Notes from yesterday's visit, for design.

A hobby brand wants a digital servo to sell under its own name, for 1/12 cars, boats, model aircraft and small robot arms. We would build it under contract, 200,000 a year. They need it at US$6 works cost, packed.

**What it must do, at 6 V**
- Stall torque 0.27 N m, and 60° in 0.06 s (1,000° a second).
- Hold 0.4 kg on a 20 mm horn for long spells. Horns are 10 to 20 mm.
- Draw no more than 8 W; receivers give 4.8 to 6 V.
- Turn 60° each way for pulses of 800 to 2,200 µs, and never pass 100°, whatever the receiver sends.
- Survive a jammed linkage without burning out.

**What it must fit**
- It is a 25 g class servo: 25 g at most, with lead and plug.
- Mounting plate: opening 36.5 × 16 mm. Rubber grommets need 4.4 mm holes, 43 mm apart along and 7.6 mm across, and go in from the ends.
- Output axis on the long centre line, 6.5 mm from the middle of the holes, toward the lead.
- At most 22 mm below the plate's top face and 16 mm above it.
- Horns have the 25-tooth, 5.9 mm spline and a 2.3 mm thread-forming screw. Users push them on with up to 50 N.
- JR plug, three ways at 2.54 mm for 0.64 mm pins, on at least 150 mm of lead. A 10 N tug must not reach the joints inside.

**How it lives**
Cars throw dust and the odd splash at it. Artwork changes between batches; they want 25 × 10 mm of print on a long side and 6 × 10 mm on top.

We have the usual hobby-electronics set-up: assembly lines, a toolroom, moulding and surface-mount lines. Nearby are die casters, stampers, sintering, turning and gear-cutting shops, printers, and dealers in motors, bearings and small hardware.

# The design

## A narrow case with a fast, strong shaft

The 16 mm opening sets the width. With 0.6 mm of play the case is 15.4 mm, and 1.1 mm walls leave 13.2 mm inside. No wheel can exceed about 12.9 mm.

A coreless 12 × 12 mm motor fits upright in that width: 29,000 rpm at 6 V, 2.6 mN m stall at 1.35 A. I assume 65 % efficiency in the gears and 96 % in lead and bridge.

- Torque asks for a ratio of at least 270 / (2.6 × 0.65 × 0.96) = 166.
- Speed allows at most 29,000 / 167 rpm = 174.

Meshes of 9/62, 11/45, 10/30 and 12/24 teeth give 169.

## Folding four meshes into 36 mm

| Question | Taken | Rejected, and why |
|---|---|---|
| Number of meshes | Four | Three: with 2:1 kept at the output, the others need 9.2:1 each. A 92-tooth wheel in 13 mm means module 0.14, too fine for the load. |
| Gear axes | Two pins, one in line with the motor | A pin for each compound gear: at 7.2 mm spacing the third lands at x = 17.1, and the end wall starts at 16.9. |
| Gear material | Acetal | Steel: the gears hold about 1.3 cm³, so 1.8 g becomes 10 g and the servo 29 g. Cut aluminium would make the weight, but cutting costs more than moulding. |
| Position sensor | Potentiometer under the output | Magnetic sensor: the board lies 15.7 mm below the output wheel, so it needs a second board or a long magnet shaft. |
| Case | Top, middle with deck, bottom | Tub and lid: the deck becomes a loose third moulding, with one more fit between case and gears. |

From the lead end the axes are output (x = −6.5), middle pin (2.7), then motor and short pin (9.9). The first gear sits low on the middle pin. The second stands on a bridge over the motor pinion. The third sits high on the middle pin, and its pinion points down to the output wheel.

## Teeth that share the load evenly

At stall, working outward from the motor, the tooth forces are 2.7, 11, 32 and 50 N. Modules of 0.2, 0.25, 0.35 and 0.5 with faces of 0.9, 1.5, 3.1 and 3.5 mm put about 29 N on each mm² of face × module in all three plastic meshes. Short, outward-shifted teeth with round roots bring the root stress to an estimated 50 MPa, still to be tested. Acetal yields near 65.

The third gear pushes its pin sideways with 50 + 32 N. Over 11 mm between seats this bends a 1.2 mm pin to about 1,000 MPa, so the pins are hardened bearing steel.

## Keeping horn loads off the sensor

The output gear runs in two ball bearings, 7.25 mm apart at their centres. A 10 mm horn pulls with 27 N at stall, which puts 27 × 11.5 / 7.25 = 43 N on the upper bearing, a 6 × 10 × 2.5; the tooth force adds up to 4 N. The tabs are in the same moulding as this bearing. The same pull across the case puts 21 N on each grommet, 3.5 mm out from the tab's root, and bends the 2 mm tab there to about 14 MPa.

The 50 N push goes through the lower bearing, a 5 × 8 × 2.5, onto a shoulder of the deck's tower: about 12 MPa on 4.3 mm² of ABS. The upper bearing has 0.15 mm of float and takes none of it. The potentiometer shaft ends 2.1 mm short of its socket's end, so it takes none either. Four slim ribs grip its flats by 0.02 mm.

A lug on the output wheel meets shoulders in the top case at 90° each way, inside the potentiometer's 220°. At stall it presses with 48 N on 2.1 mm², or 22 MPa.

## What each piece is made of

At this volume, tools pay for every plastic piece.

| Piece | Material | Process, and what it asks |
|---|---|---|
| Top, middle, bottom case | ABS | Injection moulding; 0.5° draft; the top case takes its bearing on crush ribs |
| Three compound gears | Acetal | Injection moulding; both tooth rings in one mould half, so they run true to each other; gate marks sunk |
| Output gear | Acetal | Injection moulding; one gate under the working teeth |
| Motor pinion | Brass C360 | Turned from drawn pinion wire, bore reamed |
| Strain relief | TPE | Injection moulding; side core for the lead |
| Control board | FR4, two layers | Etched, placed, reflowed; current cap trimmed on each |
| Two labels | PET film | Die cut; new artwork needs no change to a mould |

Motor, potentiometer, bearings, ground pins, screws, plug, contacts and twist tie are bought. So is the soft sealant, free of solvents, which can crack ABS, and of silicone, whose vapour can foul the motor's brushes.

## Board, wires and lead

The 17.7 × 12.8 mm board lies beside the motor, just over the bottom cover. It carries the controller, a MOSFET bridge and a 3.3 V regulator. It still needs a resistor that senses the supply current, for the controller to cap. The controller recognises a stall by full drive without travel, and cuts back after 2 s.

Two 0.7 mm wires go to the motor. Three 0.6 mm wires go to the potentiometer, in a loop that lets the board lift out. The three-core lead leaves through the strain relief, whose passage is 0.2 mm narrower than the lead. The cover squeezes its neck a further 0.25 mm.

## Gears from above, motor from below

1. Deck up: slide the first gear under the bridge and press in both pins.
2. Deck down: glue in the motor with its pinion, then fit the potentiometer with two screws.
3. Deck up: fit the second gear, the output gear with its bearing, and the third gear. Grease them, run a thin bead of soft sealant round the seam, on the inner side of the screws, and close the top case.
4. Turn over: put sealant round the strain relief's neck and on the inner end of its passage, clear of the grip on the lead. Lay it in with the soldered board, run a bead round this seam too, fit the cover, and drive four 1.6 × 22 screws into the top case.
5. Stick on the labels, crimp the contacts onto the lead, latch them into the plug and tie the lead.

Removing the four screws opens both ends, which need a new bead on closing. The second, third and output gears then lift out; the first is captive under the bridge, on its pressed pin.

## Check against the brief

| Target | Verdict |
|---|---|
| 0.27 N m | To be tested, also with the faster winding under its current cap: 0.27 calculated, with no margin if efficiency falls below 65 %; 2.6 × 169 × 0.65 × 0.96 = 274 mN m leaves only 4 for the drop over the board's sensing resistor and the drag of the shaft's rubber ring |
| 60° in 0.06 s | Missed from rest: at 1,029° a second before friction and run-up, 60° takes 58 ms, and coreless rotors need more than the 2 ms left to run up. The motor needs a faster winding, to be worked out from its rotor's inertia and the 8 W cap, and tested; the bridge then carries more current |
| 0.4 kg at 20 mm | To be tested for motor heat; 0.078 N m is 29 % of stall |
| 8 W | Missed without a current cap: reversing at speed would draw up to about twice the stall's 1.35 A × 0.96 × 6 V = 7.8 W, and the motor's spread can use up the margin at stall. So the board must cap its supply current, trimmed on each board to between 1.31 A, which stall and controller need, and 1.33 A: 1.33 × 6 = 7.98 W at most. Reversals, and starts with the faster winding, take longer for it; cap and delay are to be tested |
| 60° each way on command | To be tested with the controller's program |
| Never past 100° | Met at stall, 90°; a hard blow on the stops to be tested |
| Jammed linkage | To be tested: the current cap keeps a jammed motor with the faster winding below full drive, so the controller must take capped drive without travel for a stall as well |
| 25 g | Met: 21 g |
| Opening 36.5 × 16 | Body met: 36 × 15.5 with label. The strain relief stands out 5.6 mm and must go through first, with the servo tilted; to be tested |
| Holes, axis, horn screw, plug | Met: 4.4 mm holes, open to the ends, 43 × 7.6 mm apart; axis 6.5 mm toward the lead; 2 mm hole, 6 mm deep, for the 2.3 mm screw; three ways at 2.54 mm for 0.64 mm pins |
| Spline | 25 teeth met; draft narrows the exposed part from 5.88 to 5.82 mm, so the grip of horns is to be tested |
| 22 mm below, 16 mm above | Met: 20 and 13.7 with the tabs on the plate; grommet flanges may lift it by up to 2.3 mm |
| 50 N push | ABS shoulder met: 12 MPa, where ABS yields near 40; bearing balls and deck to be tested |
| 150 mm lead | Met: about 180 |
| 10 N tug | To be tested |
| Dust and splash | Missed for splash, dust to be tested: the shaft is open, and needs a rubber ring, whose room and drag have to be worked out. Lips back only part of the seams, and a 1.1 mm wall has no room for a seal groove, so a bead of soft sealant, not in the model yet, is to close the seams, on the inner side of the screws, and the lead's notch and passage. Its tightness is to be tested, and that none squeezes out onto the first gear, whose teeth pass 0.2 mm from the wall |
| Print areas | Met: 33 × 13.6 for 25 × 10, and 7 × 12.1 for 6 × 10 |
| US$6 | Not costed: parts, assembly, packing and a share of the tools have to be added up before release; moulded gears and case, and the potentiometer, serve it |

Weak spots still open: a blow on the horn can strip the teeth. The output has an estimated 1.7° of lost motion. We must ask the brand what blows the servo has to take, and how much lost motion its users will stand. The gear bores must hold ±0.01 mm, finer than general moulding, so the toolroom has to prove them in a moulding trial before release.

## Slow off the mark, open at the shaft

The model that follows still has the slower motor and no rubber ring on its shaft. It also lacks the current cap with its resistor, and the sealant. All four changes hold up its release.

design.py (build123d, millimetres) builds the pieces and their assembly, and ends with product, the parts list, where each made piece names the folder of its shop programs. Its other words: bodies: what moves as one, the first standing still; joins: how the copies of a body hold; joints: a tree, each at 0 in the pose drawn; stops: copies that meet at the end of a range; couples: gears, screws, belts and cables; cables: drawn only; order: each copy with the way it comes from, and how far; show: about six seconds of the product at work; in_place: wound, tied or threaded where it sits; yearly: how many are made in a year; spec: the ratings, loads, sizes and flows of such a product; drives: what moves each axis; tools: tool points with their payload. Part 1 of 2:

FILE: design.py
"""A 25 g digital RC servo with plastic gears.

Sizes are in the servo's own frame: x along the case, away from the lead; y across it; z up the output shaft, from the base.
"""

from collections import namedtuple
from math import acos, atan2, cos, degrees, pi, radians, sin, tan

from build123d import *


# Case
CASE_L, CASE_W, CASE_R = 36, 15.4, 0.8
WALL, RIB = 1.1, 1.1
DRAFT = 0.5
EDGE = 0.2  # radius of the moulded edges
SEAM = 0.15  # chamfer along each seam
COVE = 0.3  # radius of the inside corners
LEAD_IN = 0.3
PLAY = 0.05  # round lips and in seats that locate
SNUG = 0.02  # in the seats that set the centre distances
END_PLAY = 0.1
LOWER_SEAM, UPPER_SEAM = 1.8, 16.8
ROOM_L, ROOM_W = CASE_L - 2 * WALL, CASE_W - 2 * WALL

# Top case
SHOULDER_Z, EAVE_Z, TOP_Z = 25.8, 28.6, 29.2
EAVE_FROM, EAVE_TO, EAVE_STEP_X, EAVE_STEP_Z, EAVE_R = -10, 9.6, 10.1, 27.7, 0.3
CROWN_L, CROWN_W, RAMP_ANGLE = 28, 13.8, 54
CROWN_R, SKIRT_R = 0.15, 1.4  # edges of the raised top, and corners under the tabs
BOSS_D, BOSS_H = 12.5, 0.7
FRAME_X, FRAME_L, FRAME_RIM = 7.1, 8.6, 0.7
TAB_SPAN, TAB_Z, TAB_T, TAB_R = 49.2, 20, 2, 0.7
MOUNT_X, MOUNT_Y, MOUNT_D, MOUNT_SLOT, SLOT_R = 43, 7.6, 4.4, 2.6, 0.3  # hole pattern of 25 g servos, for rubber grommets

# Case screws
SCREW_X, SCREW_Y = 32.4, 11.8
SCREW_HEAD_D, SCREW_HEAD_H = 2.6, 0.7
SCREW_D, SCREW_L, SCREW_PITCH, SCREW_PILOT, SCREW_PASSAGE = 1.6, 22, 0.5, 1.35, 1.75
PILOT_END = 23.6
POST, POST_R = 3.7, 1.8  # corner posts, measured from the outside
RECESS, RECESS_R = 3.3, 1.4
DIMPLE_D, DIMPLE_H, GATE_D = 2.4, 0.2, 0.9

# Gear train, 169 : 1, of greased acetal. The teeth are short and shifted outward, for thick roots and rims:
# at stall they bear about 50 MPa at the root, and each moulded pinion has a rim of 1.2 tooth depths or more
Gear = namedtuple("Gear", "module teeth shift tip root foot")  # the last three are diameters; the round root ends at the foot
MOTOR_PINION, WHEEL_1 = Gear(0.2, 9, 0.45, 2.34, 1.5, 1.66), Gear(0.2, 62, 0.07, 12.8, 11.94, 12.1)
PINION_1, WHEEL_2 = Gear(0.25, 11, 0.6, 3.48, 2.46, 2.62), Gear(0.25, 45, 0.28, 11.84, 10.8, 11)
PINION_2, WHEEL_3 = Gear(0.35, 10, 0.55, 4.5, 3.04, 3.32), Gear(0.35, 30, 0.08, 11.18, 9.76, 10.04)
PINION_3, OUTPUT_WHEEL = Gear(0.5, 12, 0.4, 7.3, 5.3, 5.7), Gear(0.5, 24, 0.03, 12.84, 10.9, 11.35)
PRESSURE_ANGLE, BACKLASH = 20, 0.02  # the backlash comes off the teeth of each gear
LAST_CENTRES, CENTRES = 9.2, 7.2  # the output mesh, and the three before it
OUTPUT_X = -6.5
MIDDLE_X = OUTPUT_X + LAST_CENTRES
MOTOR_X = MIDDLE_X + CENTRES  # the short pin stands in line with the motor

# Heights in the train, from the deck up
DECK_Z, DECK_T, PAD_H = 14.6, 1, 0.2
DECK_TOP = DECK_Z + DECK_T
WHEEL_1_FACE, WHEEL_2_FACE, OUTPUT_FACE, WHEEL_3_FACE = 0.9, 1.5, 3.5, 3.1
THRUST_GAP = 0.05  # under each compound gear
WHEEL_GAP, TIP_GAP = 0.4, 0.2  # between wheels that overlap, of which the end play closes 0.25 at most; and from tooth tips to the case
PAD_Z = DECK_TOP + PAD_H
GEAR_1_Z = PAD_Z + THRUST_GAP
GEAR_2_Z = GEAR_1_Z + WHEEL_1_FACE + WHEEL_GAP
GEAR_3_Z = OUTPUT_Z = GEAR_2_Z + WHEEL_2_FACE + WHEEL_GAP
WHEEL_3_Z = OUTPUT_Z + OUTPUT_FACE + WHEEL_GAP
GEAR_TOP = WHEEL_3_Z + WHEEL_3_FACE
PIN_BOSS_Z = GEAR_TOP + END_PLAY

# Compound gears and their pins
GEAR_1_H, GEAR_2_H, GEAR_3_H = GEAR_3_Z - THRUST_GAP - GEAR_1_Z, GEAR_TOP - GEAR_2_Z, GEAR_TOP - GEAR_3_Z
BELL_D, BELL_GAP = 6.6, 0.25  # the hollow hub of gear 2 covers the motor bridge
WEB_D, WEB_SINK = 7.4, 1.2  # sunk web of gear 3; its three low spokes take the gates
WELL_D, WELL_H, WELLS, WELL_1_R, WELL_2_R = 1.4, 0.2, 3, 3, 4  # wells under wheels 1 and 2 keep the gate marks below the face
PINION_Z, PINION_H, PINION_BORE = 15.5, 1.8, 0.985  # pressed onto the motor shaft
PIN_D, LONG_PIN, SHORT_PIN, LONG_SEAT, SHORT_SEAT, PIN_BOSS_D = 1.2, 15, 9, 2.6, 2.2, 3
GEAR_BORE = PIN_D + 0.03  # running fit, moulded on a ground core pin, +-0.01
PIN_SEAT_D = PIN_D - 0.02  # press fit in the middle case, down to the floor of the seat
PIN_SOCKET_D, PIN_MOUTH_D, PIN_FLOAT = PIN_D + 0.01, 2, 0.2  # push fit in the top case, its lead-in, and the room over the pin

# Output gear
SPLINE_TEETH, SPLINE_D, SPLINE_ROOT, SPLINE_TOP = 25, 5.9, 5.4, 33.7  # 25T servo spline
HORN_HOLE_D = 2
HORN_HOLE_DEPTH = 6  # for a 2.3 mm thread-forming horn screw
LUG_W, LUG_R, LUG_H, STOP_T, TRAVEL = 2, 6.2, 2.9, 2.5, 90  # the lug meets its stops at 90 degrees each way
UPPER_BEARING, LOWER_BEARING = (6, 10, 2.5), (5, 8, 2.5)  # MR106 and MR85ZZ: bore, outside, width
HUB_D, TOWER_D = 6.8, 5.8  # shoulders for their inner rings
UPPER_BEARING_Z, RING_T, RING_RELIEF = 26.3, 0.6, 0.1
OUTPUT_FLOAT = 0.15  # under the upper bearing: the lower one stands on its shoulder and takes a push
CRUSH_RIBS, CRUSH_RIB_D, BEARING_GRIP = 6, 0.6, 0.1  # the outer rings are pressed in on crush ribs, the inner ones slide on
SOCKET_END, SOCKET_RIB_D, SOCKET_RIB_X, SOCKET_GRIP = 26.4, 0.4, 0.8, 0.02  # four slim ribs slide on the potentiometer's flats without backlash
SHAFT_HOLE_D = 6.3  # clears the journal, which runs in the ball bearing only

# Middle case
LIP_T, LIP_H, LIP_OPEN_TO = 0.9, 0.8, 12.3
TOWER_TOP, BRACE_TOP = OUTPUT_Z + LOWER_BEARING[2] - LEAD_IN, OUTPUT_Z - 0.6  # the tower carries the lower bearing
BRIDGE_D, BRIDGE_BORE, BRIDGE_CUT, BRIDGE_FOOT_D, BRIDGE_FOOT_H = 4.6, 3.1, 0.6, 6, 1
BRIDGE_CEILING, BRIDGE_EAVE, BRIDGE_TOP = 17.9, 18.2, 21
PINS = [(MIDDLE_X, PAD_Z, LONG_SEAT, LONG_PIN), (MOTOR_X, BRIDGE_TOP, SHORT_SEAT, SHORT_PIN)]  # place, mouth and depth of the seat, length
CRADLE_Z, CRADLE_W = 8, 9.2
KEY_H = 2.8  # ribs that key the potentiometer

# Coreless motor 12 x 12, its face against the deck
MOTOR_D, MOTOR_L = 12, 12
MOTOR_PILOT_D, MOTOR_PILOT_H, MOTOR_SHAFT_D = 4, 0.5, 1
MOTOR_TAG_X, MOTOR_TAG_Y, MOTOR_TAG = 2, 3, (1.2, 0.3, 0.9)

# Potentiometer
POT_W, POT_H, POT_R, POT_BUSH_D, POT_BUSH_H = 9, 3.6, 0.8, 3, 3
POT_SHAFT_D, POT_FLATS, POT_FLAT_Z, POT_SHAFT_TOP = 2, 1.4, 21.1, 24.3
POT_TAG_Y, POT_TAG_PITCH, POT_TAG = 3.6, 2.5, (0.9, 0.3, 1.8)
POT_Z = DECK_Z - POT_H
CLAMP_BOSS_D, CLAMP_L, CLAMP_WASHER_D, CLAMP_WASHER_T = 3.4, 4, 5, 0.3
CLAMP_GAP = 0.1  # the bosses end short, so that the washer heads bear on the potentiometer first
CLAMP_XS = [OUTPUT_X + side * (POT_W / 2 + 2 * PLAY + CLAMP_BOSS_D / 2) for side in (-1, 1)]

# Control board
BOARD_FROM, BOARD_TO, BOARD_W, BOARD_T, BOARD_Z, BOARD_R = -15.7, 2, 12.8, 0.8, 2.5, 0.5
BOARD_NOTCH_X, BOARD_NECK, LEDGE = -14.1, 7.6, 1.0
WIRE_HOLE_D, LEAD_PAD_X, POT_PAD_Y, MOTOR_PADS = 0.6, -14.2, 4.7, [(-0.4, 0.45), (0.95, -0.45)]
MOTOR_WIRE_D, POT_WIRE_D = 0.7, 0.6
SLACK_Y, SLACK_Z, SLACK_R = -3.5, 5.6, 1.85  # the potentiometer's wires lie in a loop, so that the board lifts out

# Lead and strain relief
CORE_D, CORE_PITCH, LEAD_Z = 1.2, 1.27, 3.9
COLLAR, COLLAR_L = (6.4, 3.8), 1.4
NOSE_ROOT, NOSE_TIP, NOSE_L, RELIEF_R = (5.8, 3.3), (5.2, 2.7), 4.2, 1.0
NECK, FLANGE_L = (5.2, 2.7), 0.9
LEAD_GRIP, NECK_SQUEEZE = 0.2, 0.25  # the passage is narrower than the lead, and the cover squeezes the neck onto it

# JR plug: three sockets at 2.54 mm for 0.64 mm square pins
PLUG_L, PLUG_W, PLUG_T, PLUG_PITCH = 14, 7.9, 2.6, 2.54
PLUG_COLLAR_L, PLUG_COLLAR_W, PLUG_COLLAR_T = 4.8, 8.2, 3
PLUG_MOUTH, PLUG_CAVITY, PLUG_FRONT = 1.2, 1.8, 0.8
TONGUE_FROM, TONGUE_TO, TONGUE_W, WINDOW_TO = 5.2, 8.2, 1.5, 10.7
PLUG_KEY, PLUG_GATE_D = 0.4, 0.9  # two chamfered edges key the plug
CONTACT, CONTACT_T, CONTACT_SEAM, CRIMP_FROM = 1.7, 0.2, 0.15, 0.8
PLUG_AT, PLUG_TURN = (23.4, 17.5, 0), 26

# Labels of self-adhesive film
LABEL_T, LABEL_R = 0.1, 0.5
SIDE_LABEL, SIDE_LABEL_X, SIDE_LABEL_Z = (33, 13.6), -0.5, 9.5
TOP_LABEL = (FRAME_L - 2 * FRAME_RIM - 0.2, CROWN_W - 2 * FRAME_RIM - 0.3)

HANK = [(-27, -2.2, 7.4, 0), (-28.3, 1.2, 6.7, 0), (-26.6, 4.4, 5.8, 0), (-22.8, 6.1, 5, 0), (-15, 7.5, 4.3, 0), (-7, 8.6, 4.1, 0), (4, 8.7, 4.1, 0),
        (12, 9, 4.1, 0), (16, 9.5, 4.2, 0), (19, 11.1, 4.3, 0), (19.9, 14.2, 4.4, 0), (17.6, 17.1, 4.5, 0), (13.2, 18.4, 4.6, 0), (3.4, 16.1, 4.9, 0),
        (-7.5, 12.5, 5.1, 5), (-17, 10.4, 6.9, 50), (-25, 9.9, 8.4, 80), (-29.7, 10, 8.7, 90), (-33.3, 9.6, 7.7, 90), (-34.9, 9.1, 5, 90), (-33.4, 8.6, 2, 90),
        (-29.6, 8.8, 0.7, 90), (-20, 9.8, 1.6, 65), (-7.5, 10.8, 4, 20), (1, 13.4, 2.8, 55), (11, 15.9, 1.2, 85), (18, 16.3, 1.2, 90)]
TIE_D = 1.5
TIE = [(-6.3, 17.2, 5.4), (-6, 15.6, 3.9), (-6.5, 13.6, 1.6), (-7, 10.6, 0.9), (-7.3, 7.7, 1.7), (-7.5, 7, 4.3), (-7.5, 8.2, 6.8), (-7.4, 10.8, 7.6),
       (-7.5, 13.3, 7.4), (-8.3, 14.8, 5.2), (-8.4, 16.2, 2.6), (-6.5, 17.1, 1.6), (-4.7, 17.4, 2.8), (-4.5, 18.2, 5)]

LYING = Location((0, 0, CASE_W / 2), (90, 0, 0))
PLUG_PLACE = Location(PLUG_AT, (0, 0, PLUG_TURN))
ON_BASE = (Align.CENTER, Align.CENTER, Align.MIN)
SLOPE = tan(radians(DRAFT))


def tapered(sketch, root, tip):
    """The sketch drawn out from height root to height tip, narrowing by the draft."""
    solids, neutral = [], Plane((0, 0, root), z_dir=(0, 0, tip - root))
    for face in sketch.faces():
        with BuildPart(mode=Mode.PRIVATE) as prism:
            extrude(Pos(0, 0, root) * face, amount=abs(tip - root), dir=neutral.z_dir)
            draft(prism.faces().filter_by(Plane.XY, reverse=True), neutral, DRAFT)
        solids.append(prism.part)
    return solids


def rod(x, y, d, z0, z1):
    """An upright cylinder between two heights."""
    return Solid.make_cylinder(d / 2, abs(z1 - z0), Plane((x, y, min(z0, z1))))


def cone(x, y, d, root, tip):
    """A round boss or core pin, d across at height root, narrowing by the draft."""
    return Solid.make_cone(d / 2, d / 2 - SLOPE * abs(tip - root), abs(tip - root), Plane((x, y, root), z_dir=(0, 0, tip - root)))


def edges_at(builder, z):
    """The level edges at height z."""
    return builder.edges().filter_by(Plane.XY).filter_by_position(Axis.Z, z - 0.01, z + 0.01)


def polar(r, angle):
    return (r * cos(angle), r * sin(angle))


def gear_outline(gear, gap_first=False):
    """Involute teeth with round roots. A tooth points along +x; with gap_first, a gap faces -x instead."""
    module, teeth, shift = gear.module, gear.teeth, gear.shift
    alpha, pitch = radians(PRESSURE_ANGLE), 2 * pi / teeth
    base, root, foot, tip = module * teeth / 2 * cos(alpha), gear.root / 2, gear.foot / 2, gear.tip / 2
    start = max(base, foot)
    at_base = (pi / 2 + 2 * shift * tan(alpha) - BACKLASH / module) / teeth + tan(alpha) - alpha
    flank = [(r, at_base - tan(acos(base / r)) + acos(base / r)) for r in (start, (start + tip) / 2, tip)]
    with BuildSketch(mode=Mode.PRIVATE) as outline:
        with BuildLine():
            for k in range(teeth):
                a = k * pitch + (pi + pitch / 2 if gap_first else 0)
                rising, falling = ([polar(r, a + side * half) for r, half in flank] for side in (-1, 1))
                ThreePointArc(rising)
                Line(rising[-1], falling[-1])
                ThreePointArc(falling)
                if start > foot:
                    Line(rising[0], polar(foot, a - flank[0][1]))
                    Line(falling[0], polar(foot, a + flank[0][1]))
                ThreePointArc(polar(foot, a + flank[0][1]), polar(root, a + pitch / 2), polar(foot, a + pitch - flank[0][1]))
        make_face()
    return outline.sketch


def case_outline(corner=CASE_R):
    with BuildSketch(mode=Mode.PRIVATE) as outline:
        RectangleRounded(CASE_L, CASE_W, corner)
    return outline.sketch


def room_outline(inset=0):
    """The inside of the case, between its four corner posts."""
    with BuildSketch(mode=Mode.PRIVATE) as outline:
        Rectangle(ROOM_L - 2 * inset, ROOM_W - 2 * inset)
        with GridLocations(CASE_L, CASE_W, 2, 2):
            RectangleRounded(2 * (POST + inset), 2 * (POST + inset), POST_R + inset, mode=Mode.SUBTRACT)
    return outline.sketch


def screw_places():
    return [(sx * SCREW_X / 2, sy * SCREW_Y / 2) for sx in (-1, 1) for sy in (-1, 1)]


def well_places(r):
    return [polar(r, 2 * pi * k / WELLS) for k in range(WELLS)]


def bearing_seat(x, bearing, z):
    """The room for an outer ring from height z up: crush ribs, a lead-in, and a relief over the inner ring."""
    _, outside, width = bearing
    with BuildPart(mode=Mode.PRIVATE) as seat:
        add(rod(0, 0, outside + PLAY, 0, width))
        with PolarLocations((outside - BEARING_GRIP + CRUSH_RIB_D) / 2, CRUSH_RIBS):
            Cylinder(CRUSH_RIB_D / 2, width, align=ON_BASE, mode=Mode.SUBTRACT)
        Cone(outside / 2 + EDGE, outside / 2 - 2 * PLAY, LEAD_IN, align=ON_BASE)
        add(rod(0, 0, outside - 2 * RING_T, width, width + RING_RELIEF))
    return Pos(x, 0, z) * seat.part


def wire_holes():
    """Solder holes of the board: lead (black, red, white), potentiometer and motor."""
    return {"lead": [(LEAD_PAD_X, k * CORE_PITCH) for k in (1, 0, -1)],
            "pot": [(OUTPUT_X + k * POT_TAG_PITCH, POT_PAD_Y) for k in (-1, 0, 1)],
            "motor": MOTOR_PADS}


def eave_profile(drop):
    """The side wall with its sloping shoulders, lowered by drop."""
    return [(-CASE_L / 2, UPPER_SEAM), (CASE_L / 2, UPPER_SEAM), (CASE_L / 2, SHOULDER_Z - drop), (EAVE_STEP_X - drop / 2, EAVE_STEP_Z - drop),
            (EAVE_TO - drop / 2, EAVE_Z - drop), (EAVE_FROM, EAVE_Z - drop), (-CASE_L / 2, SHOULDER_Z - drop)]


def crown_profile(drop):
    """The raised top with a ramp at each end, less a wall of drop."""
    top, foot = CROWN_L / 2 - drop * tan(radians(RAMP_ANGLE / 2)), SHOULDER_Z - drop
    run = (TOP_Z - SHOULDER_Z) / tan(radians(RAMP_ANGLE))
    return [(-top - run, foot), (top + run, foot), (top, TOP_Z - drop), (-top, TOP_Z - drop)]


def gear_room():
    """What the core leaves free inside the top case."""
    with BuildPart(mode=Mode.PRIVATE) as room:
        with BuildSketch(Plane.XZ) as crown:
            Polygon(crown_profile(WALL), align=None)
            fillet(crown.vertices().group_by(Axis.Y)[-1], 2 * COVE)
        extrude(amount=CROWN_W / 2 - WALL, both=True)
        fillet(room.edges().filter_by(Plane.XZ) - room.edges().group_by(Axis.Z)[0], COVE)
        with BuildSketch(Plane.XZ):
            Polygon(eave_profile(WALL), align=None)
        extrude(amount=CASE_W / 2, both=True)
        add(tapered(room_outline(), UPPER_SEAM, TOP_Z), mode=Mode.INTERSECT)

        # Bearing housing, tied to both side walls, and the bosses of the two gear pins on a spine and a cross rib
        seat_r = UPPER_BEARING[1] / 2
        with BuildSketch(Plane.XY.offset(UPPER_BEARING_Z)):
            with Locations((OUTPUT_X, 0)):
                Circle(seat_r + WALL)
                Rectangle(2 * seat_r - 2, CASE_W)
            with Locations(((OUTPUT_X + MOTOR_X) / 2, 0)):
                Rectangle(MOTOR_X - OUTPUT_X, RIB)
            with Locations((MIDDLE_X, 0)):
                Rectangle(RIB, CASE_W)
        extrude(amount=TOP_Z - UPPER_BEARING_Z, mode=Mode.SUBTRACT)
        for x in (MIDDLE_X, MOTOR_X):
            add(rod(x, 0, PIN_BOSS_D, PIN_BOSS_Z, TOP_Z), mode=Mode.SUBTRACT)

        # End stops of the output lug
        with BuildSketch(Plane.XY.offset(UPPER_BEARING_Z)):
            with Locations((OUTPUT_X + LUG_W / 2, 0)):
                Rectangle(STOP_T, CASE_W, align=(Align.MIN, Align.CENTER))
                Rectangle(CASE_W, 2 * seat_r + LEAD_IN, mode=Mode.SUBTRACT)
        extrude(amount=-LUG_H, mode=Mode.SUBTRACT)
    return room.part


def mounting_tabs():
    """Both tabs, with four holes that are open toward the ends."""
    with BuildPart(mode=Mode.PRIVATE) as tabs:
        with BuildSketch(mode=Mode.PRIVATE) as outline:
            RectangleRounded(TAB_SPAN, CASE_W, TAB_R)
            with GridLocations(MOUNT_X, MOUNT_Y, 2, 2):
                Circle(MOUNT_D / 2, mode=Mode.SUBTRACT)
            with GridLocations(TAB_SPAN, MOUNT_Y, 2, 2):
                Rectangle(TAB_SPAN - MOUNT_X, MOUNT_SLOT, mode=Mode.SUBTRACT)
            ends = outline.vertices().group_by(Axis.X)
            fillet([corner for corner in ends[0] + ends[-1] if abs(corner.Y) < (MOUNT_Y + MOUNT_D) / 2], SLOT_R)
        add(tapered(outline.sketch, TAB_Z, TAB_Z + TAB_T))
        fillet(edges_at(tabs, TAB_Z + TAB_T), EDGE)
    return tabs.part


def raised_top():
    """The crown with its two ramps, and the frame round the top label."""
    with BuildPart(mode=Mode.PRIVATE) as crown:
        with BuildSketch(Plane.XZ):
            Polygon(crown_profile(0), align=None)
        extrude(amount=CROWN_W / 2, both=True)
        fillet(crown.edges() - crown.edges().group_by(Axis.Z)[0], CROWN_R)
        with BuildSketch(Plane.XY.offset(TOP_Z + BOSS_H)):
            with Locations((FRAME_X, 0)):
                Rectangle(FRAME_L, CROWN_W)
                Rectangle(FRAME_L - 2 * FRAME_RIM, CROWN_W - 2 * FRAME_RIM, mode=Mode.SUBTRACT)
        extrude(amount=EAVE_Z - TOP_Z - BOSS_H)
        fillet(edges_at(crown, TOP_Z + BOSS_H), CROWN_R)
    return crown.part


def make_top_case():
    with BuildPart() as case:
        # Walls, drafted both ways from the underside of the tabs, with sloping shoulders
        add(tapered(case_outline(), TAB_Z, TOP_Z))
        add(tapered(case_outline(SKIRT_R), TAB_Z, UPPER_SEAM))
        with BuildSketch(Plane.XZ):
            Polygon(eave_profile(0), align=None)
        extrude(amount=CASE_W, both=True, mode=Mode.INTERSECT)
        shoulders = case.faces().filter_by(lambda face: face.normal_at().Z > 0.1)
        wall_edges = (case.faces() - shoulders).edges()
        fillet([edge for edge in shoulders.edges() if edge in wall_edges], EAVE_R)

        # Round boss, raised top and tabs
        add(rod(OUTPUT_X, 0, BOSS_D, EAVE_Z, TOP_Z + BOSS_H))
        fillet(case.edges().group_by(Axis.Z)[-1], EDGE)
        add(raised_top())
        add(mounting_tabs())

        # Inside: gear room, bearing seat, pin sockets and screw pilots
        add(gear_room(), mode=Mode.SUBTRACT)
        add(bearing_seat(OUTPUT_X, UPPER_BEARING, UPPER_BEARING_Z), mode=Mode.SUBTRACT)
        add(rod(OUTPUT_X, 0, SHAFT_HOLE_D, UPPER_BEARING_Z, SPLINE_TOP), mode=Mode.SUBTRACT)
        for x, mouth, depth, length in PINS:
            add(rod(x, 0, PIN_SOCKET_D, PIN_BOSS_Z, mouth - depth + length + PIN_FLOAT), mode=Mode.SUBTRACT)
            with Locations((x, 0, PIN_BOSS_Z)):
                Cone(PIN_MOUTH_D / 2, PIN_SOCKET_D / 2, LEAD_IN, align=ON_BASE, mode=Mode.SUBTRACT)
        for x, y in screw_places():
            add(cone(x, y, SCREW_PILOT, UPPER_SEAM, PILOT_END), mode=Mode.SUBTRACT)
            with Locations((x, y, UPPER_SEAM)):
                Cone(SCREW_PASSAGE / 2, SCREW_PILOT / 2 - PLAY, SCREW_PITCH, align=ON_BASE, mode=Mode.SUBTRACT)
    return case.part


def motor_room():
    """What the core leaves free inside the middle case."""
    with BuildPart(mode=Mode.PRIVATE) as room:
        add(tapered(room_outline(), LOWER_SEAM, DECK_Z))
        fillet(room.edges().group_by(Axis.Z)[-1], COVE)

        # Motor cradle: an arc tied to the side walls, and a rib on each of the two far posts
        cradle_r, rib = MOTOR_D / 2 + PLAY, RIB + 2 * SLOPE * (DECK_Z - CRADLE_Z)
        to_post = degrees(atan2(SCREW_Y / 2, SCREW_X / 2 - MOTOR_X))
        with BuildSketch(mode=Mode.PRIVATE) as cradle:
            with Locations((MOTOR_X, 0)):
                Circle(cradle_r + rib)
                Rectangle(MOTOR_D, CRADLE_W, align=(Align.MAX, Align.CENTER), mode=Mode.INTERSECT)
                with Locations((-(CRADLE_W + rib / 2) / 2, 0)):
                    Rectangle(rib, CASE_W)
                for side in (-1, 1):
                    Rectangle(cradle_r + rib, rib, rotation=side * to_post, align=(Align.MIN, Align.CENTER))
                Circle(cradle_r, mode=Mode.SUBTRACT)
        add(tapered(cradle.sketch, DECK_Z, CRADLE_Z), mode=Mode.SUBTRACT)

        # The boss of the long pin hangs beside the motor
        with BuildSketch(mode=Mode.PRIVATE) as boss:
            with Locations((MIDDLE_X, 0)):
                Circle(PIN_BOSS_D / 2 + EDGE)
            with Locations((MOTOR_X, 0)):
                Circle(cradle_r + RIB / 2, mode=Mode.SUBTRACT)
        add(tapered(boss.sketch, DECK_Z, PAD_Z - LONG_SEAT - DECK_T), mode=Mode.SUBTRACT)

        # Two cross ribs key the potentiometer, and run down the walls as ledges for the board
        ledge_t = RIB + 2 * SLOPE * (DECK_Z - BOARD_Z)
        key_xs = [OUTPUT_X + side * (POT_W + 2 * PLAY + ledge_t) / 2 for side in (-1, 1)]
        with BuildSketch(mode=Mode.PRIVATE) as keys:
            with Locations([(x, 0) for x in key_xs]):
                Rectangle(ledge_t, CASE_W)
        add(tapered(keys.sketch, DECK_Z, DECK_Z - KEY_H), mode=Mode.SUBTRACT)
        for xs, end in ((key_xs, BOARD_Z + BOARD_T + END_PLAY), ([BOARD_TO + END_PLAY + ledge_t / 2], BOARD_Z + EDGE)):
            with BuildSketch(mode=Mode.PRIVATE) as ledges:
                with Locations([(x, side * ROOM_W / 2) for x in xs for side in (-1, 1)]):
                    Rectangle(ledge_t, 2 * LEDGE)
            add(tapered(ledges.sketch, DECK_Z, end), mode=Mode.SUBTRACT)
        for x in CLAMP_XS:
            add(cone(x, 0, CLAMP_BOSS_D, DECK_Z, POT_Z + CLAMP_GAP), mode=Mode.SUBTRACT)
    return room.part


def lead_notch():
    """The opening for the strain relief, open toward the bottom cover."""
    with BuildPart(mode=Mode.PRIVATE) as notch:
        with BuildSketch(Plane.YZ.offset(-CASE_L / 2)):
            with Locations((0, LEAD_Z + NECK[1] / 2)):
                RectangleRounded(NECK[0], 2 * NECK[1], RELIEF_R, align=(Align.CENTER, Align.MAX))
        extrude(amount=WALL + EDGE)
    return notch.part


def bridge_profile(foot, gap, rise):
    """Half the outline of the motor bridge from height foot up, wider by gap and taller by rise."""
    r, boss_r, eave = BRIDGE_D / 2 + gap, PIN_BOSS_D / 2 + gap, BRIDGE_EAVE + rise
    return [(0, foot), (r, foot), (r, eave), (boss_r, eave + r - boss_r), (boss_r, BRIDGE_TOP + rise), (0, BRIDGE_TOP + rise)]


def tower():
    """The lower bearing sits on it, and the potentiometer's bush in it. It is braced across the case, and flat toward wheel 1."""
    with BuildPart(mode=Mode.PRIVATE) as post:
        add(cone(OUTPUT_X, 0, TOWER_D + 2 * SLOPE * (OUTPUT_Z - DECK_TOP), DECK_TOP, OUTPUT_Z))
        with BuildSketch(mode=Mode.PRIVATE) as flat:
            with Locations((MIDDLE_X, 0)):
                Rectangle(WHEEL_1.tip + 2 * TIP_GAP, CASE_W)
        add(tapered(flat.sketch, OUTPUT_Z, DECK_TOP), mode=Mode.SUBTRACT)
        add(rod(OUTPUT_X, 0, LOWER_BEARING[0] - SNUG, OUTPUT_Z, TOWER_TOP))
        chamfer(post.edges().group_by(Axis.Z)[-1], LEAD_IN)
        with BuildSketch(Plane.YZ.offset(OUTPUT_X)):
            with Locations((0, UPPER_SEAM)):
                Trapezoid(ROOM_W - 2 * LEAD_IN, BRACE_TOP - UPPER_SEAM, 60, align=(Align.CENTER, Align.MIN))
                Rectangle(ROOM_W - 2 * LEAD_IN, UPPER_SEAM - DECK_TOP, align=(Align.CENTER, Align.MAX))
        extrude(amount=RIB / 2, both=True)
    return post.part


def make_middle_case():
    with BuildPart() as case:
        add(tapered(case_outline(), LOWER_SEAM, UPPER_SEAM))
        chamfer(edges_at(case, UPPER_SEAM), SEAM)
        add(motor_room(), mode=Mode.SUBTRACT)
        add(lead_notch(), mode=Mode.SUBTRACT)

        # Lip that locates the top case, open where gear 1 slides in; inside it the deck is sunk, with room for wheels 1 and 2
        open_from = MIDDLE_X - WHEEL_1.tip / 2 - LEAD_IN
        with BuildSketch(Plane.XY.offset(UPPER_SEAM)):
            add(room_outline(PLAY))
            with Locations((open_from, 0)):
                Rectangle(LIP_OPEN_TO - open_from, CASE_W, align=(Align.MIN, Align.CENTER), mode=Mode.SUBTRACT)
        extrude(amount=LIP_H)
        chamfer(edges_at(case, UPPER_SEAM + LIP_H), EDGE)
        with BuildSketch(Plane.XY.offset(DECK_TOP)):
            add(room_outline(PLAY + LIP_T))
            for x, wheel in ((MIDDLE_X, WHEEL_1), (MOTOR_X, WHEEL_2)):
                with Locations((x, 0)):
                    Circle(wheel.tip / 2 + TIP_GAP)
        extrude(amount=UPPER_SEAM + LIP_H - DECK_TOP, mode=Mode.SUBTRACT)

        add(tower())
        add(cone(OUTPUT_X, 0, POT_BUSH_D + 2 * PLAY, DECK_Z, TOWER_TOP), mode=Mode.SUBTRACT)

        # Bridge over the motor pinion, open toward gear 1; it carries the short pin
        with BuildPart(mode=Mode.PRIVATE) as bridge:
            with BuildSketch(Plane.XZ):
                Polygon(bridge_profile(DECK_TOP, 0, 0), align=None)
            revolve(axis=Axis.Z)
            add(rod(0, 0, BRIDGE_FOOT_D, DECK_TOP, DECK_TOP + BRIDGE_FOOT_H))
            split(bisect_by=Plane.YZ.offset(-BRIDGE_CUT))
        add(Pos(MOTOR_X, 0) * bridge.part)
        add(rod(MOTOR_X, 0, PIN_BOSS_D, BRIDGE_CEILING, BRIDGE_TOP))
        add(cone(MOTOR_X, 0, BRIDGE_BORE, DECK_Z, BRIDGE_CEILING), mode=Mode.SUBTRACT)
        add(rod(MOTOR_X, 0, MOTOR_PILOT_D + SNUG, DECK_Z, DECK_Z + MOTOR_PILOT_H + PLAY), mode=Mode.SUBTRACT)
        with Locations((MOTOR_X, 0, DECK_Z)):
            Cone((MOTOR_PILOT_D + SNUG) / 2 + EDGE, (MOTOR_PILOT_D + SNUG) / 2, EDGE, align=ON_BASE, mode=Mode.SUBTRACT)

        # Thrust pad of gear 1, pin seats, screw passages and the pilots of the sensor screws
        add(rod(MIDDLE_X, 0, PIN_BOSS_D, DECK_TOP, PAD_Z))
        for x, mouth, depth, _ in PINS:
            add(rod(x, 0, PIN_SEAT_D, mouth - depth, mouth), mode=Mode.SUBTRACT)
            with Locations((x, 0, mouth - LEAD_IN)):
                Cone(PIN_SEAT_D / 2, (PIN_SEAT_D + LEAD_IN) / 2, LEAD_IN, align=ON_BASE, mode=Mode.SUBTRACT)
        for x, y in screw_places():
            add(cone(x, y, SCREW_PASSAGE + 2 * SLOPE * (UPPER_SEAM - LOWER_SEAM), LOWER_SEAM, UPPER_SEAM), mode=Mode.SUBTRACT)
        for x in CLAMP_XS:
            add(cone(x, 0, SCREW_PILOT, POT_Z, DECK_TOP), mode=Mode.SUBTRACT)
    return case.part


def make_bottom_cover():
    with BuildPart() as cover:
        add(tapered(case_outline(), LOWER_SEAM, 0))
        fillet(cover.edges().group_by(Axis.Z)[0], EDGE)
        chamfer(edges_at(cover, LOWER_SEAM), SEAM)
        with BuildSketch():
            with GridLocations(CASE_L, CASE_W, 2, 2):
                RectangleRounded(2 * RECESS, 2 * RECESS, RECESS_R)
        extrude(amount=SCREW_HEAD_H, mode=Mode.SUBTRACT)

        # The lip locates the cover and carries the board; a tongue closes the lead's notch and squeezes the strain relief
        with BuildSketch(Plane.XY.offset(LOWER_SEAM)):
            add(room_outline(PLAY))
            with Locations((-CASE_L / 2, 0)):
                Rectangle(2 * (POST + PLAY + POST_R), CASE_W, mode=Mode.SUBTRACT)
        extrude(amount=BOARD_Z - LOWER_SEAM)
        chamfer(cover.edges().group_by(Axis.Z)[-1], EDGE)
        with BuildSketch(Plane.XY.offset(WALL)):
            with Locations((-CASE_L / 2 + PLAY, 0)):
                Rectangle(RIB, NECK[0] - 2 * PLAY, align=(Align.MIN, Align.CENTER))
        extrude(amount=LEAD_Z - NECK[1] / 2 + NECK_SQUEEZE - WALL)
        with BuildSketch(Plane.XY.offset(WALL)) as hollow:
            add(room_outline(PLAY + RIB))
            fillet(hollow.vertices(), 2 * COVE)
        extrude(amount=BOARD_Z, mode=Mode.SUBTRACT)
        fillet(edges_at(cover, WALL), COVE)

        # Gate dimple with its pip, and the screw holes
        Cone(DIMPLE_D / 2, DIMPLE_D / 2 - DIMPLE_H, DIMPLE_H, align=ON_BASE, mode=Mode.SUBTRACT)
        add(rod(0, 0, GATE_D, 0, DIMPLE_H))
        for x, y in screw_places():
            add(rod(x, y, SCREW_PASSAGE, 0, LOWER_SEAM), mode=Mode.SUBTRACT)
    return cover.part


def pin_bore(mouth, end):
    """The running bore of a compound gear. Its one lead-in is at the mouth, where the pin enters, so the core pin draws out."""
    r, throat = GEAR_BORE / 2, mouth + (LEAD_IN if end > mouth else -LEAD_IN)
    with BuildPart(mode=Mode.PRIVATE) as bore:
        with BuildSketch(Plane.XZ):
            Polygon((0, mouth), (r + EDGE / 2, mouth), (r, throat), (r, end), (0, end), align=None)
        revolve(axis=Axis.Z)
    return bore.part


def make_gear_1():
    with BuildPart() as gear:
        extrude(gear_outline(WHEEL_1), amount=WHEEL_1_FACE)
        extrude(gear_outline(PINION_1), amount=GEAR_1_H)
        add(pin_bore(GEAR_1_H, 0), mode=Mode.SUBTRACT)
        with Locations(well_places(WELL_1_R)):
            Cone(WELL_D / 2, WELL_D / 2 - WELL_H, WELL_H, align=ON_BASE, mode=Mode.SUBTRACT)
    return gear.part


def make_gear_2():
    bell_top, thrust = WHEEL_3_Z - WHEEL_GAP - GEAR_2_Z, BRIDGE_TOP + THRUST_GAP - GEAR_2_Z
    with BuildPart() as gear:
        extrude(gear_outline(WHEEL_2, gap_first=True), amount=WHEEL_2_FACE)
        add(cone(0, 0, BELL_D, WHEEL_2_FACE, bell_top))
        fillet(gear.edges().group_by(Axis.Z)[-1], LEAD_IN)
        with BuildSketch(Plane.XZ):
            with Locations((0, -GEAR_2_Z)):
                Polygon(bridge_profile(GEAR_2_Z, BELL_GAP, THRUST_GAP), align=None)
        revolve(axis=Axis.Z, mode=Mode.SUBTRACT)
        fillet(edges_at(gear, thrust), EDGE)
        extrude(Pos(0, 0, bell_top) * gear_outline(PINION_2, gap_first=True), amount=GEAR_2_H - bell_top)
        add(pin_bore(thrust, GEAR_2_H), mode=Mode.SUBTRACT)
        with Locations(well_places(WELL_2_R)):
            Cone(WELL_D / 2, WELL_D / 2 - WELL_H, WELL_H, align=ON_BASE, mode=Mode.SUBTRACT)
    return gear.part


def make_gear_3():
    with BuildPart() as gear:
        extrude(gear_outline(PINION_3, gap_first=True), amount=GEAR_3_H - WHEEL_3_FACE)
        extrude(Pos(0, 0, GEAR_3_H - WHEEL_3_FACE) * gear_outline(WHEEL_3), amount=WHEEL_3_FACE)
        with BuildSketch(Plane.XY.offset(GEAR_3_H)):
            Circle(WEB_D / 2)
            Circle(PIN_BOSS_D / 2, mode=Mode.SUBTRACT)
        extrude(amount=-WEB_SINK, mode=Mode.SUBTRACT)
        fillet(edges_at(gear, GEAR_3_H - WEB_SINK), COVE)
        with BuildSketch(Plane.XY.offset(GEAR_3_H - WEB_SINK)):
            with PolarLocations(0, WELLS):
                Rectangle(WEB_D / 2 + EDGE, RIB, align=(Align.MIN, Align.CENTER))
        extrude(amount=WEB_SINK - WELL_H)
        add(pin_bore(0, GEAR_3_H), mode=Mode.SUBTRACT)
    return gear.part


def sensor_socket():
    """The room for the potentiometer's flats: parallel, and deeper than the shaft reaches, so that it passes no thrust."""
    mouth = LOWER_BEARING[2] + RING_RELIEF
    with BuildPart(mode=Mode.PRIVATE) as socket:
        with BuildSketch(Plane.XY.offset(mouth)):
            Circle(POT_SHAFT_D / 2 + PLAY)
            Rectangle(2 * POT_SHAFT_D, POT_FLATS + 2 * PLAY, mode=Mode.INTERSECT)
            with GridLocations(SOCKET_RIB_X, POT_FLATS - SOCKET_GRIP + SOCKET_RIB_D, 2, 2):
                Circle(SOCKET_RIB_D / 2, mode=Mode.SUBTRACT)
        extrude(amount=SOCKET_END - OUTPUT_Z - mouth)
        with Locations((0, 0, mouth)):
            Cone(POT_SHAFT_D / 2 + LEAD_IN, POT_FLATS / 2 - PLAY, 2 * LEAD_IN, align=ON_BASE)
    return socket.part


def make_output_gear():
    shoulder, spline_from, top = UPPER_BEARING_Z - OUTPUT_FLOAT - OUTPUT_Z, TOP_Z - OUTPUT_Z - LEAD_IN, SPLINE_TOP - OUTPUT_Z
    with BuildPart() as gear:
        # 25T spline, chamfered at its tip
        pitch = 2 * pi / SPLINE_TEETH
        tooth = ((SPLINE_ROOT, -0.42), (SPLINE_D, -0.12), (SPLINE_D, 0.12), (SPLINE_ROOT, 0.42))
        with BuildSketch(mode=Mode.PRIVATE) as spline:
            Polygon([polar(d / 2, (k + part) * pitch) for k in range(SPLINE_TEETH) for d, part in tooth], align=None)
        add(tapered(spline.sketch, spline_from, top))
        with BuildSketch(Plane.XZ):
            Polygon((SPLINE_ROOT / 2 - 2 * PLAY, top), (SPLINE_D / 2 + PLAY, top - 2 * LEAD_IN), (SPLINE_D / 2 + PLAY, top), align=None)
        revolve(axis=Axis.Z, mode=Mode.SUBTRACT)

        # Journal, hub, wheel and stop lug
        add(rod(0, 0, UPPER_BEARING[0] - SNUG, shoulder, spline_from))
        add(cone(0, 0, HUB_D + 2 * SLOPE * (shoulder - OUTPUT_FACE), OUTPUT_FACE, shoulder))
        extrude(gear_outline(OUTPUT_WHEEL), amount=OUTPUT_FACE)
        fillet(edges_at(gear, OUTPUT_FACE).filter_by(lambda edge: edge.is_closed), EDGE)
        with BuildSketch(Plane.XY.offset(OUTPUT_FACE)):
            Rectangle(LUG_R, LUG_W, align=(Align.MAX, Align.CENTER))
        extrude(amount=LUG_H)

        # Seat of the lower bearing, socket for the potentiometer's flats, hole for the horn screw
        add(bearing_seat(0, LOWER_BEARING, 0), mode=Mode.SUBTRACT)
        add(sensor_socket(), mode=Mode.SUBTRACT)
        add(cone(0, 0, HORN_HOLE_D, top, top - HORN_HOLE_DEPTH), mode=Mode.SUBTRACT)
        with Locations((0, 0, top - LEAD_IN)):
            Cone(HORN_HOLE_D / 2 - PLAY, HORN_HOLE_D / 2 + LEAD_IN, LEAD_IN, align=ON_BASE, mode=Mode.SUBTRACT)
    return gear.part


def make_motor_pinion():
    with BuildPart() as pinion:
        extrude(gear_outline(MOTOR_PINION, gap_first=True), amount=PINION_H)
        Hole(PINION_BORE / 2)
    return pinion.part


def make_strain_relief():
    """The lead leaves along -x; x = 0 is the outside of the end wall."""
    with BuildPart() as relief:
        for x, size in ((-COLLAR_L, NOSE_ROOT), (-COLLAR_L - NOSE_L, NOSE_TIP)):
            with BuildSketch(Plane.YZ.offset(x)):
                RectangleRounded(*size, RELIEF_R)
        loft(ruled=True)
        for x, length, size in ((-COLLAR_L, COLLAR_L, COLLAR), (0, WALL + PLAY, NECK), (WALL + PLAY, FLANGE_L, COLLAR)):
            with BuildSketch(Plane.YZ.offset(x)):
                RectangleRounded(*size, RELIEF_R)
            extrude(amount=length)
        fillet(relief.faces().filter_by(Plane.YZ).sort_by(Axis.X)[1].outer_wire().edges(), EDGE)
        add(lead_passage(), mode=Mode.SUBTRACT)
    return relief.part


def lead_passage(past=0):
    with BuildPart(mode=Mode.PRIVATE) as passage:
        with BuildSketch(Plane.YZ.offset(-COLLAR_L - NOSE_L - past)):
            SlotCenterToCenter(2 * CORE_PITCH, CORE_D - LEAD_GRIP)
        extrude(amount=past + NOSE_L + COLLAR_L + WALL + PLAY + FLANGE_L)
    return passage.part


def board_outline():
    with BuildSketch(mode=Mode.PRIVATE) as outline:
        half = [(BOARD_TO, BOARD_W / 2), (BOARD_NOTCH_X, BOARD_W / 2), (BOARD_NOTCH_X, BOARD_NECK / 2), (BOARD_FROM, BOARD_NECK / 2)]
        Polygon(half + [(x, -y) for x, y in reversed(half)], align=None)
        fillet(outline.vertices(), BOARD_R)
    return outline.sketch


def make_control_board():
    with BuildPart() as board:
        extrude(board_outline(), amount=BOARD_T)
        with Locations([hole for holes in wire_holes().values() for hole in holes]):
            Hole(WIRE_HOLE_D / 2)
    return board.part


def label(size):
    with BuildPart() as film:
        with BuildSketch():
            RectangleRounded(*size, LABEL_R)
        extrude(amount=LABEL_T)
    return film.part


def make_side_label():
    return label(SIDE_LABEL)


def make_top_label():
    return label(TOP_LABEL)


# Bought parts


def make_motor_can():
    with BuildPart() as can:
        add(rod(0, 0, MOTOR_D, -MOTOR_L, 0))
        fillet(can.edges().group_by(Axis.Z)[-1], LEAD_IN)
        add(rod(0, 0, MOTOR_PILOT_D, 0, MOTOR_PILOT_H))
        add(rod(0, 0, MOTOR_SHAFT_D + PLAY, WALL - MOTOR_L, MOTOR_PILOT_H), mode=Mode.SUBTRACT)
        with Locations([(MOTOR_TAG_X, side * MOTOR_TAG_Y, -MOTOR_L - MOTOR_TAG[2]) for side in (-1, 1)]):
            Box(*MOTOR_TAG, align=ON_BASE)
    return can.part


def make_motor_shaft():
    with BuildPart() as shaft:
        add(rod(0, 0, MOTOR_SHAFT_D, WALL + PLAY - MOTOR_L, PINION_Z + PINION_H - DECK_Z))
        chamfer(shaft.edges().group_by(Axis.Z)[-1], EDGE / 2)
    return shaft.part


def make_potentiometer_body():
    with BuildPart() as body:
        with BuildSketch():
            RectangleRounded(POT_W, POT_W, POT_R)
        extrude(amount=POT_H)
        add(rod(0, 0, POT_BUSH_D, POT_H, POT_H + POT_BUSH_H))
        chamfer(body.edges().group_by(Axis.Z)[-1], LEAD_IN)
        add(rod(0, 0, POT_SHAFT_D + PLAY, WALL, POT_H + POT_BUSH_H), mode=Mode.SUBTRACT)
        with Locations([(k * POT_TAG_PITCH, POT_TAG_Y, -POT_TAG[2]) for k in (-1, 0, 1)]):
            Box(*POT_TAG, align=ON_BASE)
    return body.part


def make_potentiometer_shaft():
    with BuildPart() as shaft:
        add(rod(0, 0, POT_SHAFT_D, WALL + PLAY, POT_SHAFT_TOP - POT_Z))
        chamfer(shaft.edges().group_by(Axis.Z)[-1], EDGE)
        with BuildSketch(Plane.XY.offset(POT_FLAT_Z - POT_Z)):
            with GridLocations(0, POT_FLATS + POT_SHAFT_D, 1, 2):
                Rectangle(POT_SHAFT_D, POT_SHAFT_D)
        extrude(amount=POT_SHAFT_TOP - POT_FLAT_Z, mode=Mode.SUBTRACT)
    return shaft.part


def bearing_ring(bearing, inner):
    """One ring of a miniature ball bearing."""
    bore, outside, width = bearing
    race = bore + (outside - bore) / 4
    with BuildPart() as ring:
        add(rod(0, 0, race if inner else outside, 0, width))
        add(rod(0, 0, bore if inner else race + PLAY, 0, width), mode=Mode.SUBTRACT)
        chamfer(ring.edges().filter_by(GeomType.CIRCLE).group_by(SortBy.RADIUS)[0 if inner else -1], EDGE / 2)
        if not inner:
            for z in (0, width - EDGE):
                add(rod(0, 0, outside - RING_T, z, z + EDGE), mode=Mode.SUBTRACT)
    return ring.part


def make_upper_bearing_inner():
    return bearing_ring(UPPER_BEARING, True)


def make_upper_bearing_outer():
    return bearing_ring(UPPER_BEARING, False)


def make_lower_bearing_inner():
    return bearing_ring(LOWER_BEARING, True)


def make_lower_bearing_outer():
    return bearing_ring(LOWER_BEARING, False)


def gear_pin(length):
    with BuildPart() as pin:
        add(rod(0, 0, PIN_D, 0, length))
        chamfer(pin.edges().filter_by(GeomType.CIRCLE), EDGE / 2)
    return pin.part


def make_long_pin():
    return gear_pin(LONG_PIN)


def make_short_pin():
    return gear_pin(SHORT_PIN)


def cross_head_screw(length, washer):
    """A thread-forming screw with a small pan head and a PH0 recess."""
    with BuildPart() as screw:
        add(rod(0, 0, SCREW_HEAD_D, 0, SCREW_HEAD_H + washer))
        fillet(screw.edges().group_by(Axis.Z)[-1], SCREW_HEAD_H * 0.6)
        if washer:
            add(rod(0, 0, CLAMP_WASHER_D, 0, washer))
        add(rod(0, 0, SCREW_D, -length, 0))
        chamfer(screw.edges().group_by(Axis.Z)[0], LEAD_IN)
        for plane in (Plane.XZ, Plane.YZ):
            with BuildSketch(plane):
                with Locations((0, SCREW_HEAD_H + washer)):
                    Trapezoid(SCREW_D, SCREW_HEAD_H, 55, rotation=180, align=(Align.CENTER, Align.MIN))
            extrude(amount=EDGE, both=True, mode=Mode.SUBTRACT)
    return screw.part


def make_case_screw():
    return cross_head_screw(SCREW_L, 0)


def make_sensor_screw():
    return cross_head_screw(CLAMP_L, CLAMP_WASHER_T)

def make_plug_housing():
    """x runs from the wire end to the mouths, z = 0 is the underside of the collar."""
    axis_z, top = PLUG_COLLAR_T - PLUG_T / 2, PLUG_COLLAR_T
    roof = axis_z + PLUG_CAVITY / 2
    with BuildPart() as housing:
        with Locations((0, 0, axis_z)):
            Box(PLUG_L, PLUG_W, PLUG_T, align=(Align.MIN, Align.CENTER, Align.CENTER))
        chamfer(housing.edges().filter_by(Axis.X).group_by(Axis.Z)[0], PLUG_KEY)
        chamfer(housing.faces().sort_by(Axis.X)[-1].edges(), EDGE)
        Box(PLUG_COLLAR_L, PLUG_COLLAR_W, top, align=(Align.MIN, Align.CENTER, Align.MIN))
        for size, length in ((PLUG_CAVITY, PLUG_L - PLUG_FRONT), (PLUG_MOUTH, PLUG_L)):
            with BuildSketch(Plane.YZ):
                with Locations([(k * PLUG_PITCH, axis_z) for k in (-1, 0, 1)]):
                    Rectangle(size, size)
            extrude(amount=length, mode=Mode.SUBTRACT)
        chamfer([edge for mouth in housing.faces().sort_by(Axis.X)[-1].inner_wires() for edge in mouth.edges()], EDGE / 2)
        add(rod(PLUG_COLLAR_L / 2, 0, PLUG_GATE_D, 0, DIMPLE_H), mode=Mode.SUBTRACT)

        # Three windows, and the latch tongues that point into them
        with BuildSketch(Plane.XY.offset(roof)):
            with Locations((TONGUE_FROM, 0)):
                Rectangle(TONGUE_TO - TONGUE_FROM, 2 * PLUG_PITCH + PLUG_CAVITY + LEAD_IN, align=(Align.MIN, Align.CENTER))
            with Locations([(TONGUE_FROM, k * PLUG_PITCH) for k in (-1, 0, 1)]):
                Rectangle(WINDOW_TO - TONGUE_FROM, PLUG_CAVITY, align=(Align.MIN, Align.CENTER))
                Rectangle(TONGUE_TO - TONGUE_FROM, TONGUE_W, align=(Align.MIN, Align.CENTER), mode=Mode.SUBTRACT)
        extrude(amount=top - roof, mode=Mode.SUBTRACT)
        for k in (-1, 0, 1):
            with BuildSketch(Plane.XZ.offset(k * PLUG_PITCH)):
                Polygon((TONGUE_TO - 1.5, roof), (TONGUE_TO, roof - 0.4), (TONGUE_TO, roof), align=None)
            extrude(amount=TONGUE_W / 2, both=True)
    return housing.part


def make_plug_contact():
    """A crimp barrel, an open neck for the latch, and the socket box, folded shut along its top."""
    inside = CONTACT - 2 * CONTACT_T
    with BuildPart() as contact:
        with BuildSketch(Plane.YZ.offset(CRIMP_FROM)):
            RectangleRounded(CONTACT, CONTACT, LEAD_IN)
            Rectangle(inside, inside, mode=Mode.SUBTRACT)
        extrude(amount=PLUG_L - PLUG_FRONT - CRIMP_FROM)
        with Locations((TONGUE_FROM, 0, 0)):
            Box(TONGUE_TO + PLAY - TONGUE_FROM, CONTACT, CONTACT, align=(Align.MIN, Align.CENTER, Align.MIN), mode=Mode.SUBTRACT)
            Box(PLUG_L, CONTACT_SEAM, CONTACT, align=(Align.MIN, Align.CENTER, Align.MIN), mode=Mode.SUBTRACT)
    return contact.part


def make_twist_tie():
    with BuildPart() as tie:
        with BuildLine():
            path = Spline(TIE)
        with BuildSketch(Plane(path @ 0, z_dir=path % 0)):
            Circle(TIE_D / 2)
        sweep()
    return tie.part


def at(x, y, z):
    return [round(v, 3) for v in (LYING * Pos(x, y, z)).position]


def way(x, y, z):
    return [x, -z, y]


def wire(d, finish, points):
    """An inside wire through (point, direction) pairs of the servo's frame."""
    return {"d": d, "finish": finish, "through": [["case", at(*p), way(*v)] for p, v in points]}


def lead_core(k, finish):
    """One core of the lead, from its solder hole through strain relief and hank to its contact; k = 1 is black, -1 white."""
    nose_x, axis_z = -CASE_L / 2 - COLLAR_L - NOSE_L, PLUG_COLLAR_T - PLUG_T / 2
    pad, nose = (Vector(at(x, k * CORE_PITCH, LEAD_Z)) for x in (LEAD_PAD_X, nose_x))
    entry, crimp = ((PLUG_PLACE * Pos(x, -k * PLUG_PITCH, axis_z)).position for x in (0, TONGUE_FROM - 1))
    out, into = Vector(-1, 0, 0), (crimp - entry).normalized()
    hank = [Vector(x, y, z) + Vector(0, -sin(radians(lean)), cos(radians(lean))) * k * CORE_PITCH for x, y, z, lean in HANK]
    points = [nose, *hank, entry]
    ways = [((b - a).normalized() * (c - b).length + (c - b).normalized() * (b - a).length).normalized() for a, b, c in zip(points, points[1:], points[2:])]
    through = [(pad, out), (nose, out), *zip(hank, ways), (entry, into), (crimp, into)]
    return {"d": CORE_D, "finish": finish, "through": [["case", [round(v, 3) for v in p], [round(v, 4) for v in d]] for p, d in through]}


def pot_wire(k, finish):
    """From the inner side of its tag across the case, round a bend, and back to its hole."""
    (x, y), tag_y, tag_z = wire_holes()["pot"][k], POT_TAG_Y - POT_TAG[1] / 2, POT_Z - POT_TAG[2] / 2
    turn_r, down, out, back = (tag_z - SLACK_Z) / 2, (0, 0, -1), (0, -1, 0), (0, 1, 0)
    loop = [(tag_y, tag_z, out), (SLACK_Y, tag_z, out), (SLACK_Y - turn_r, tag_z - turn_r, down),
            (SLACK_Y, SLACK_Z, back), (y - SLACK_R, SLACK_Z, back), (y, BOARD_Z + BOARD_T, down)]
    return wire(POT_WIRE_D, finish, [((x, y, z), heading) for y, z, heading in loop])


def motor_wire(k, finish):
    (x, y), side, z = MOTOR_PADS[k], (1, -1)[k], BOARD_Z - MOTOR_WIRE_D / 2
    tag = (MOTOR_X + MOTOR_TAG_X, side * (MOTOR_TAG_Y + (MOTOR_TAG[1] + MOTOR_WIRE_D) / 2), z)
    return wire(MOTOR_WIRE_D, finish, [(point, (-1, 0, 0)) for point in (tag, (BOARD_TO, y, z), (x, y, z))])


if __name__ == "__main__":
    case_screw, sensor_screw, contact = make_case_screw(), make_sensor_screw(), make_plug_contact()
    side_y = CASE_W / 2 - SLOPE * (SIDE_LABEL_Z - LOWER_SEAM)
    assembly = Compound(children=[
        LYING * make_middle_case(),  # Middle case-1
        LYING * make_top_case(),  # Top case-1
        LYING * make_bottom_cover(),  # Bottom cover-1
        *[LYING * Location((x, y, SCREW_HEAD_H), (180, 0, 0)) * case_screw for x, y in screw_places()],  # Case screw
        LYING * Pos(MOTOR_X, 0, DECK_Z) * make_motor_can(),  # Motor can-1
        LYING * Pos(MOTOR_X, 0, DECK_Z) * make_motor_shaft(),  # Motor shaft-1
        LYING * Pos(MOTOR_X, 0, PINION_Z) * make_motor_pinion(),  # Motor pinion-1
        LYING * Pos(MIDDLE_X, 0, PAD_Z - LONG_SEAT) * make_long_pin(),  # Long pin-1
        LYING * Pos(MOTOR_X, 0, BRIDGE_TOP - SHORT_SEAT) * make_short_pin(),  # Short pin-1
        LYING * Pos(MIDDLE_X, 0, GEAR_1_Z) * make_gear_1(),  # First gear-1
        LYING * Pos(MOTOR_X, 0, GEAR_2_Z) * make_gear_2(),  # Second gear-1
        LYING * Pos(MIDDLE_X, 0, GEAR_3_Z) * make_gear_3(),  # Third gear-1
        LYING * Pos(OUTPUT_X, 0, OUTPUT_Z) * make_output_gear(),  # Output gear-1
        LYING * Pos(OUTPUT_X, 0, OUTPUT_Z) * make_lower_bearing_inner(),  # Lower bearing inner-1
        LYING * Pos(OUTPUT_X, 0, OUTPUT_Z) * make_lower_bearing_outer(),  # Lower bearing outer-1
        LYING * Pos(OUTPUT_X, 0, UPPER_BEARING_Z) * make_upper_bearing_inner(),  # Upper bearing inner-1
        LYING * Pos(OUTPUT_X, 0, UPPER_BEARING_Z) * make_upper_bearing_outer(),  # Upper bearing outer-1
        LYING * Pos(OUTPUT_X, 0, POT_Z) * make_potentiometer_body(),  # Potentiometer body-1
        LYING * Pos(OUTPUT_X, 0, POT_Z) * make_potentiometer_shaft(),  # Potentiometer shaft-1
        *[LYING * Location((x, 0, POT_Z), (180, 0, 0)) * sensor_screw for x in CLAMP_XS],  # Sensor screw
        LYING * Pos(0, 0, BOARD_Z) * make_control_board(),  # Control board-1
        LYING * Pos(-CASE_L / 2, 0, LEAD_Z) * make_strain_relief(),  # Strain relief-1
        LYING * Location((SIDE_LABEL_X, side_y, SIDE_LABEL_Z), (DRAFT - 90, 0, 0)) * make_side_label(),  # Side label-1
        LYING * Pos(FRAME_X, 0, TOP_Z) * make_top_label(),  # Top label-1
        PLUG_PLACE * make_plug_housing(),  # Plug housing-1
        *[PLUG_PLACE * Pos(0, k * PLUG_PITCH, PLUG_COLLAR_T - PLUG_T / 2) * contact for k in (-1, 0, 1)],  # Plug contact
        make_twist_tie(),  # Twist tie-1
    ])

UP, DOWN = way(0, 0, 1), way(0, 0, -1)
MOTOR = "coreless DC motor 12 x 12, shaft 1, 6 V, 29000 rpm, stall 2.6 mN m at 1.35 A"
POT = "servo potentiometer 9 mm, 5k linear, 220 deg, flatted shaft 2"
PLUG = "JR servo plug, 3 crimp sockets at 2.54 mm, 6 V 3 A"
UPPER, LOWER = "ball bearing MR106, 6 x 10 x 2.5", "ball bearing MR85ZZ, 5 x 8 x 2.5"
STALL = 0.27  # N m at 6 V, with 65 % efficiency in the gears and 96 % in lead and bridge
HORN_R = 20  # longest horn
BLACK, WHITE = "#2f2f31 plastic", "#e6e6d6 plastic"


def forming_thread(length):
    return [{"male": True, "d": SCREW_D, "pitch": -SCREW_PITCH, "from": [0, 0, 0], "to": [0, 0, -length]}]


def hinge(name, body, x):
    return {"name": name, "type": "hinge", "on": "case", "moves": body, "at": at(x, 0, OUTPUT_Z), "axis": UP}


def mesh(follows, drive, wheel, pinion, between):
    return {"follows": follows, "drive": drive, "ratio": -wheel.teeth / pinion.teeth, "between": between}


product = {
    "name": "25 g digital RC servo with plastic gears",
    "yearly": 200000,
    "pieces": {
        "Top case": {"folder": "top_case", "material": "ABS", "finish": BLACK},
        "Middle case": {"folder": "middle_case", "material": "ABS", "finish": BLACK},
        "Bottom cover": {"folder": "bottom_cover", "material": "ABS", "finish": BLACK},
        "Output gear": {"folder": "output_gear", "material": "acetal (POM)", "finish": WHITE},
        "Third gear": {"folder": "gear_3", "material": "acetal (POM)", "finish": WHITE},
        "Second gear": {"folder": "gear_2", "material": "acetal (POM)", "finish": WHITE},
        "First gear": {"folder": "gear_1", "material": "acetal (POM)", "finish": WHITE},
        "Motor pinion": {"folder": "motor_pinion", "material": "brass C360", "finish": "brass"},
        "Strain relief": {"folder": "strain_relief", "material": "TPE", "finish": "black rubber"},
        "Control board": {"folder": "control_board", "material": "FR4", "finish": "green plastic"},
        "Side label": {"folder": "side_label", "material": "PET", "finish": BLACK},
        "Top label": {"folder": "top_label", "material": "PET", "finish": BLACK},
        "Motor can": {"bought": MOTOR, "material": "steel, nickel plated", "finish": "nickel", "grams": 5.9},
        "Motor shaft": {"bought": MOTOR, "material": "stainless steel", "finish": "steel", "grams": 0.1},
        "Potentiometer body": {"bought": POT, "material": "PBT-GF30", "finish": "black plastic", "grams": 0.8},
        "Potentiometer shaft": {"bought": POT, "material": "brass", "finish": "brass", "grams": 0.3},
        "Upper bearing inner": {"bought": UPPER, "material": "bearing steel 100Cr6", "finish": "steel", "grams": 0.18},
        "Upper bearing outer": {"bought": UPPER, "material": "bearing steel 100Cr6", "finish": "steel", "grams": 0.38},
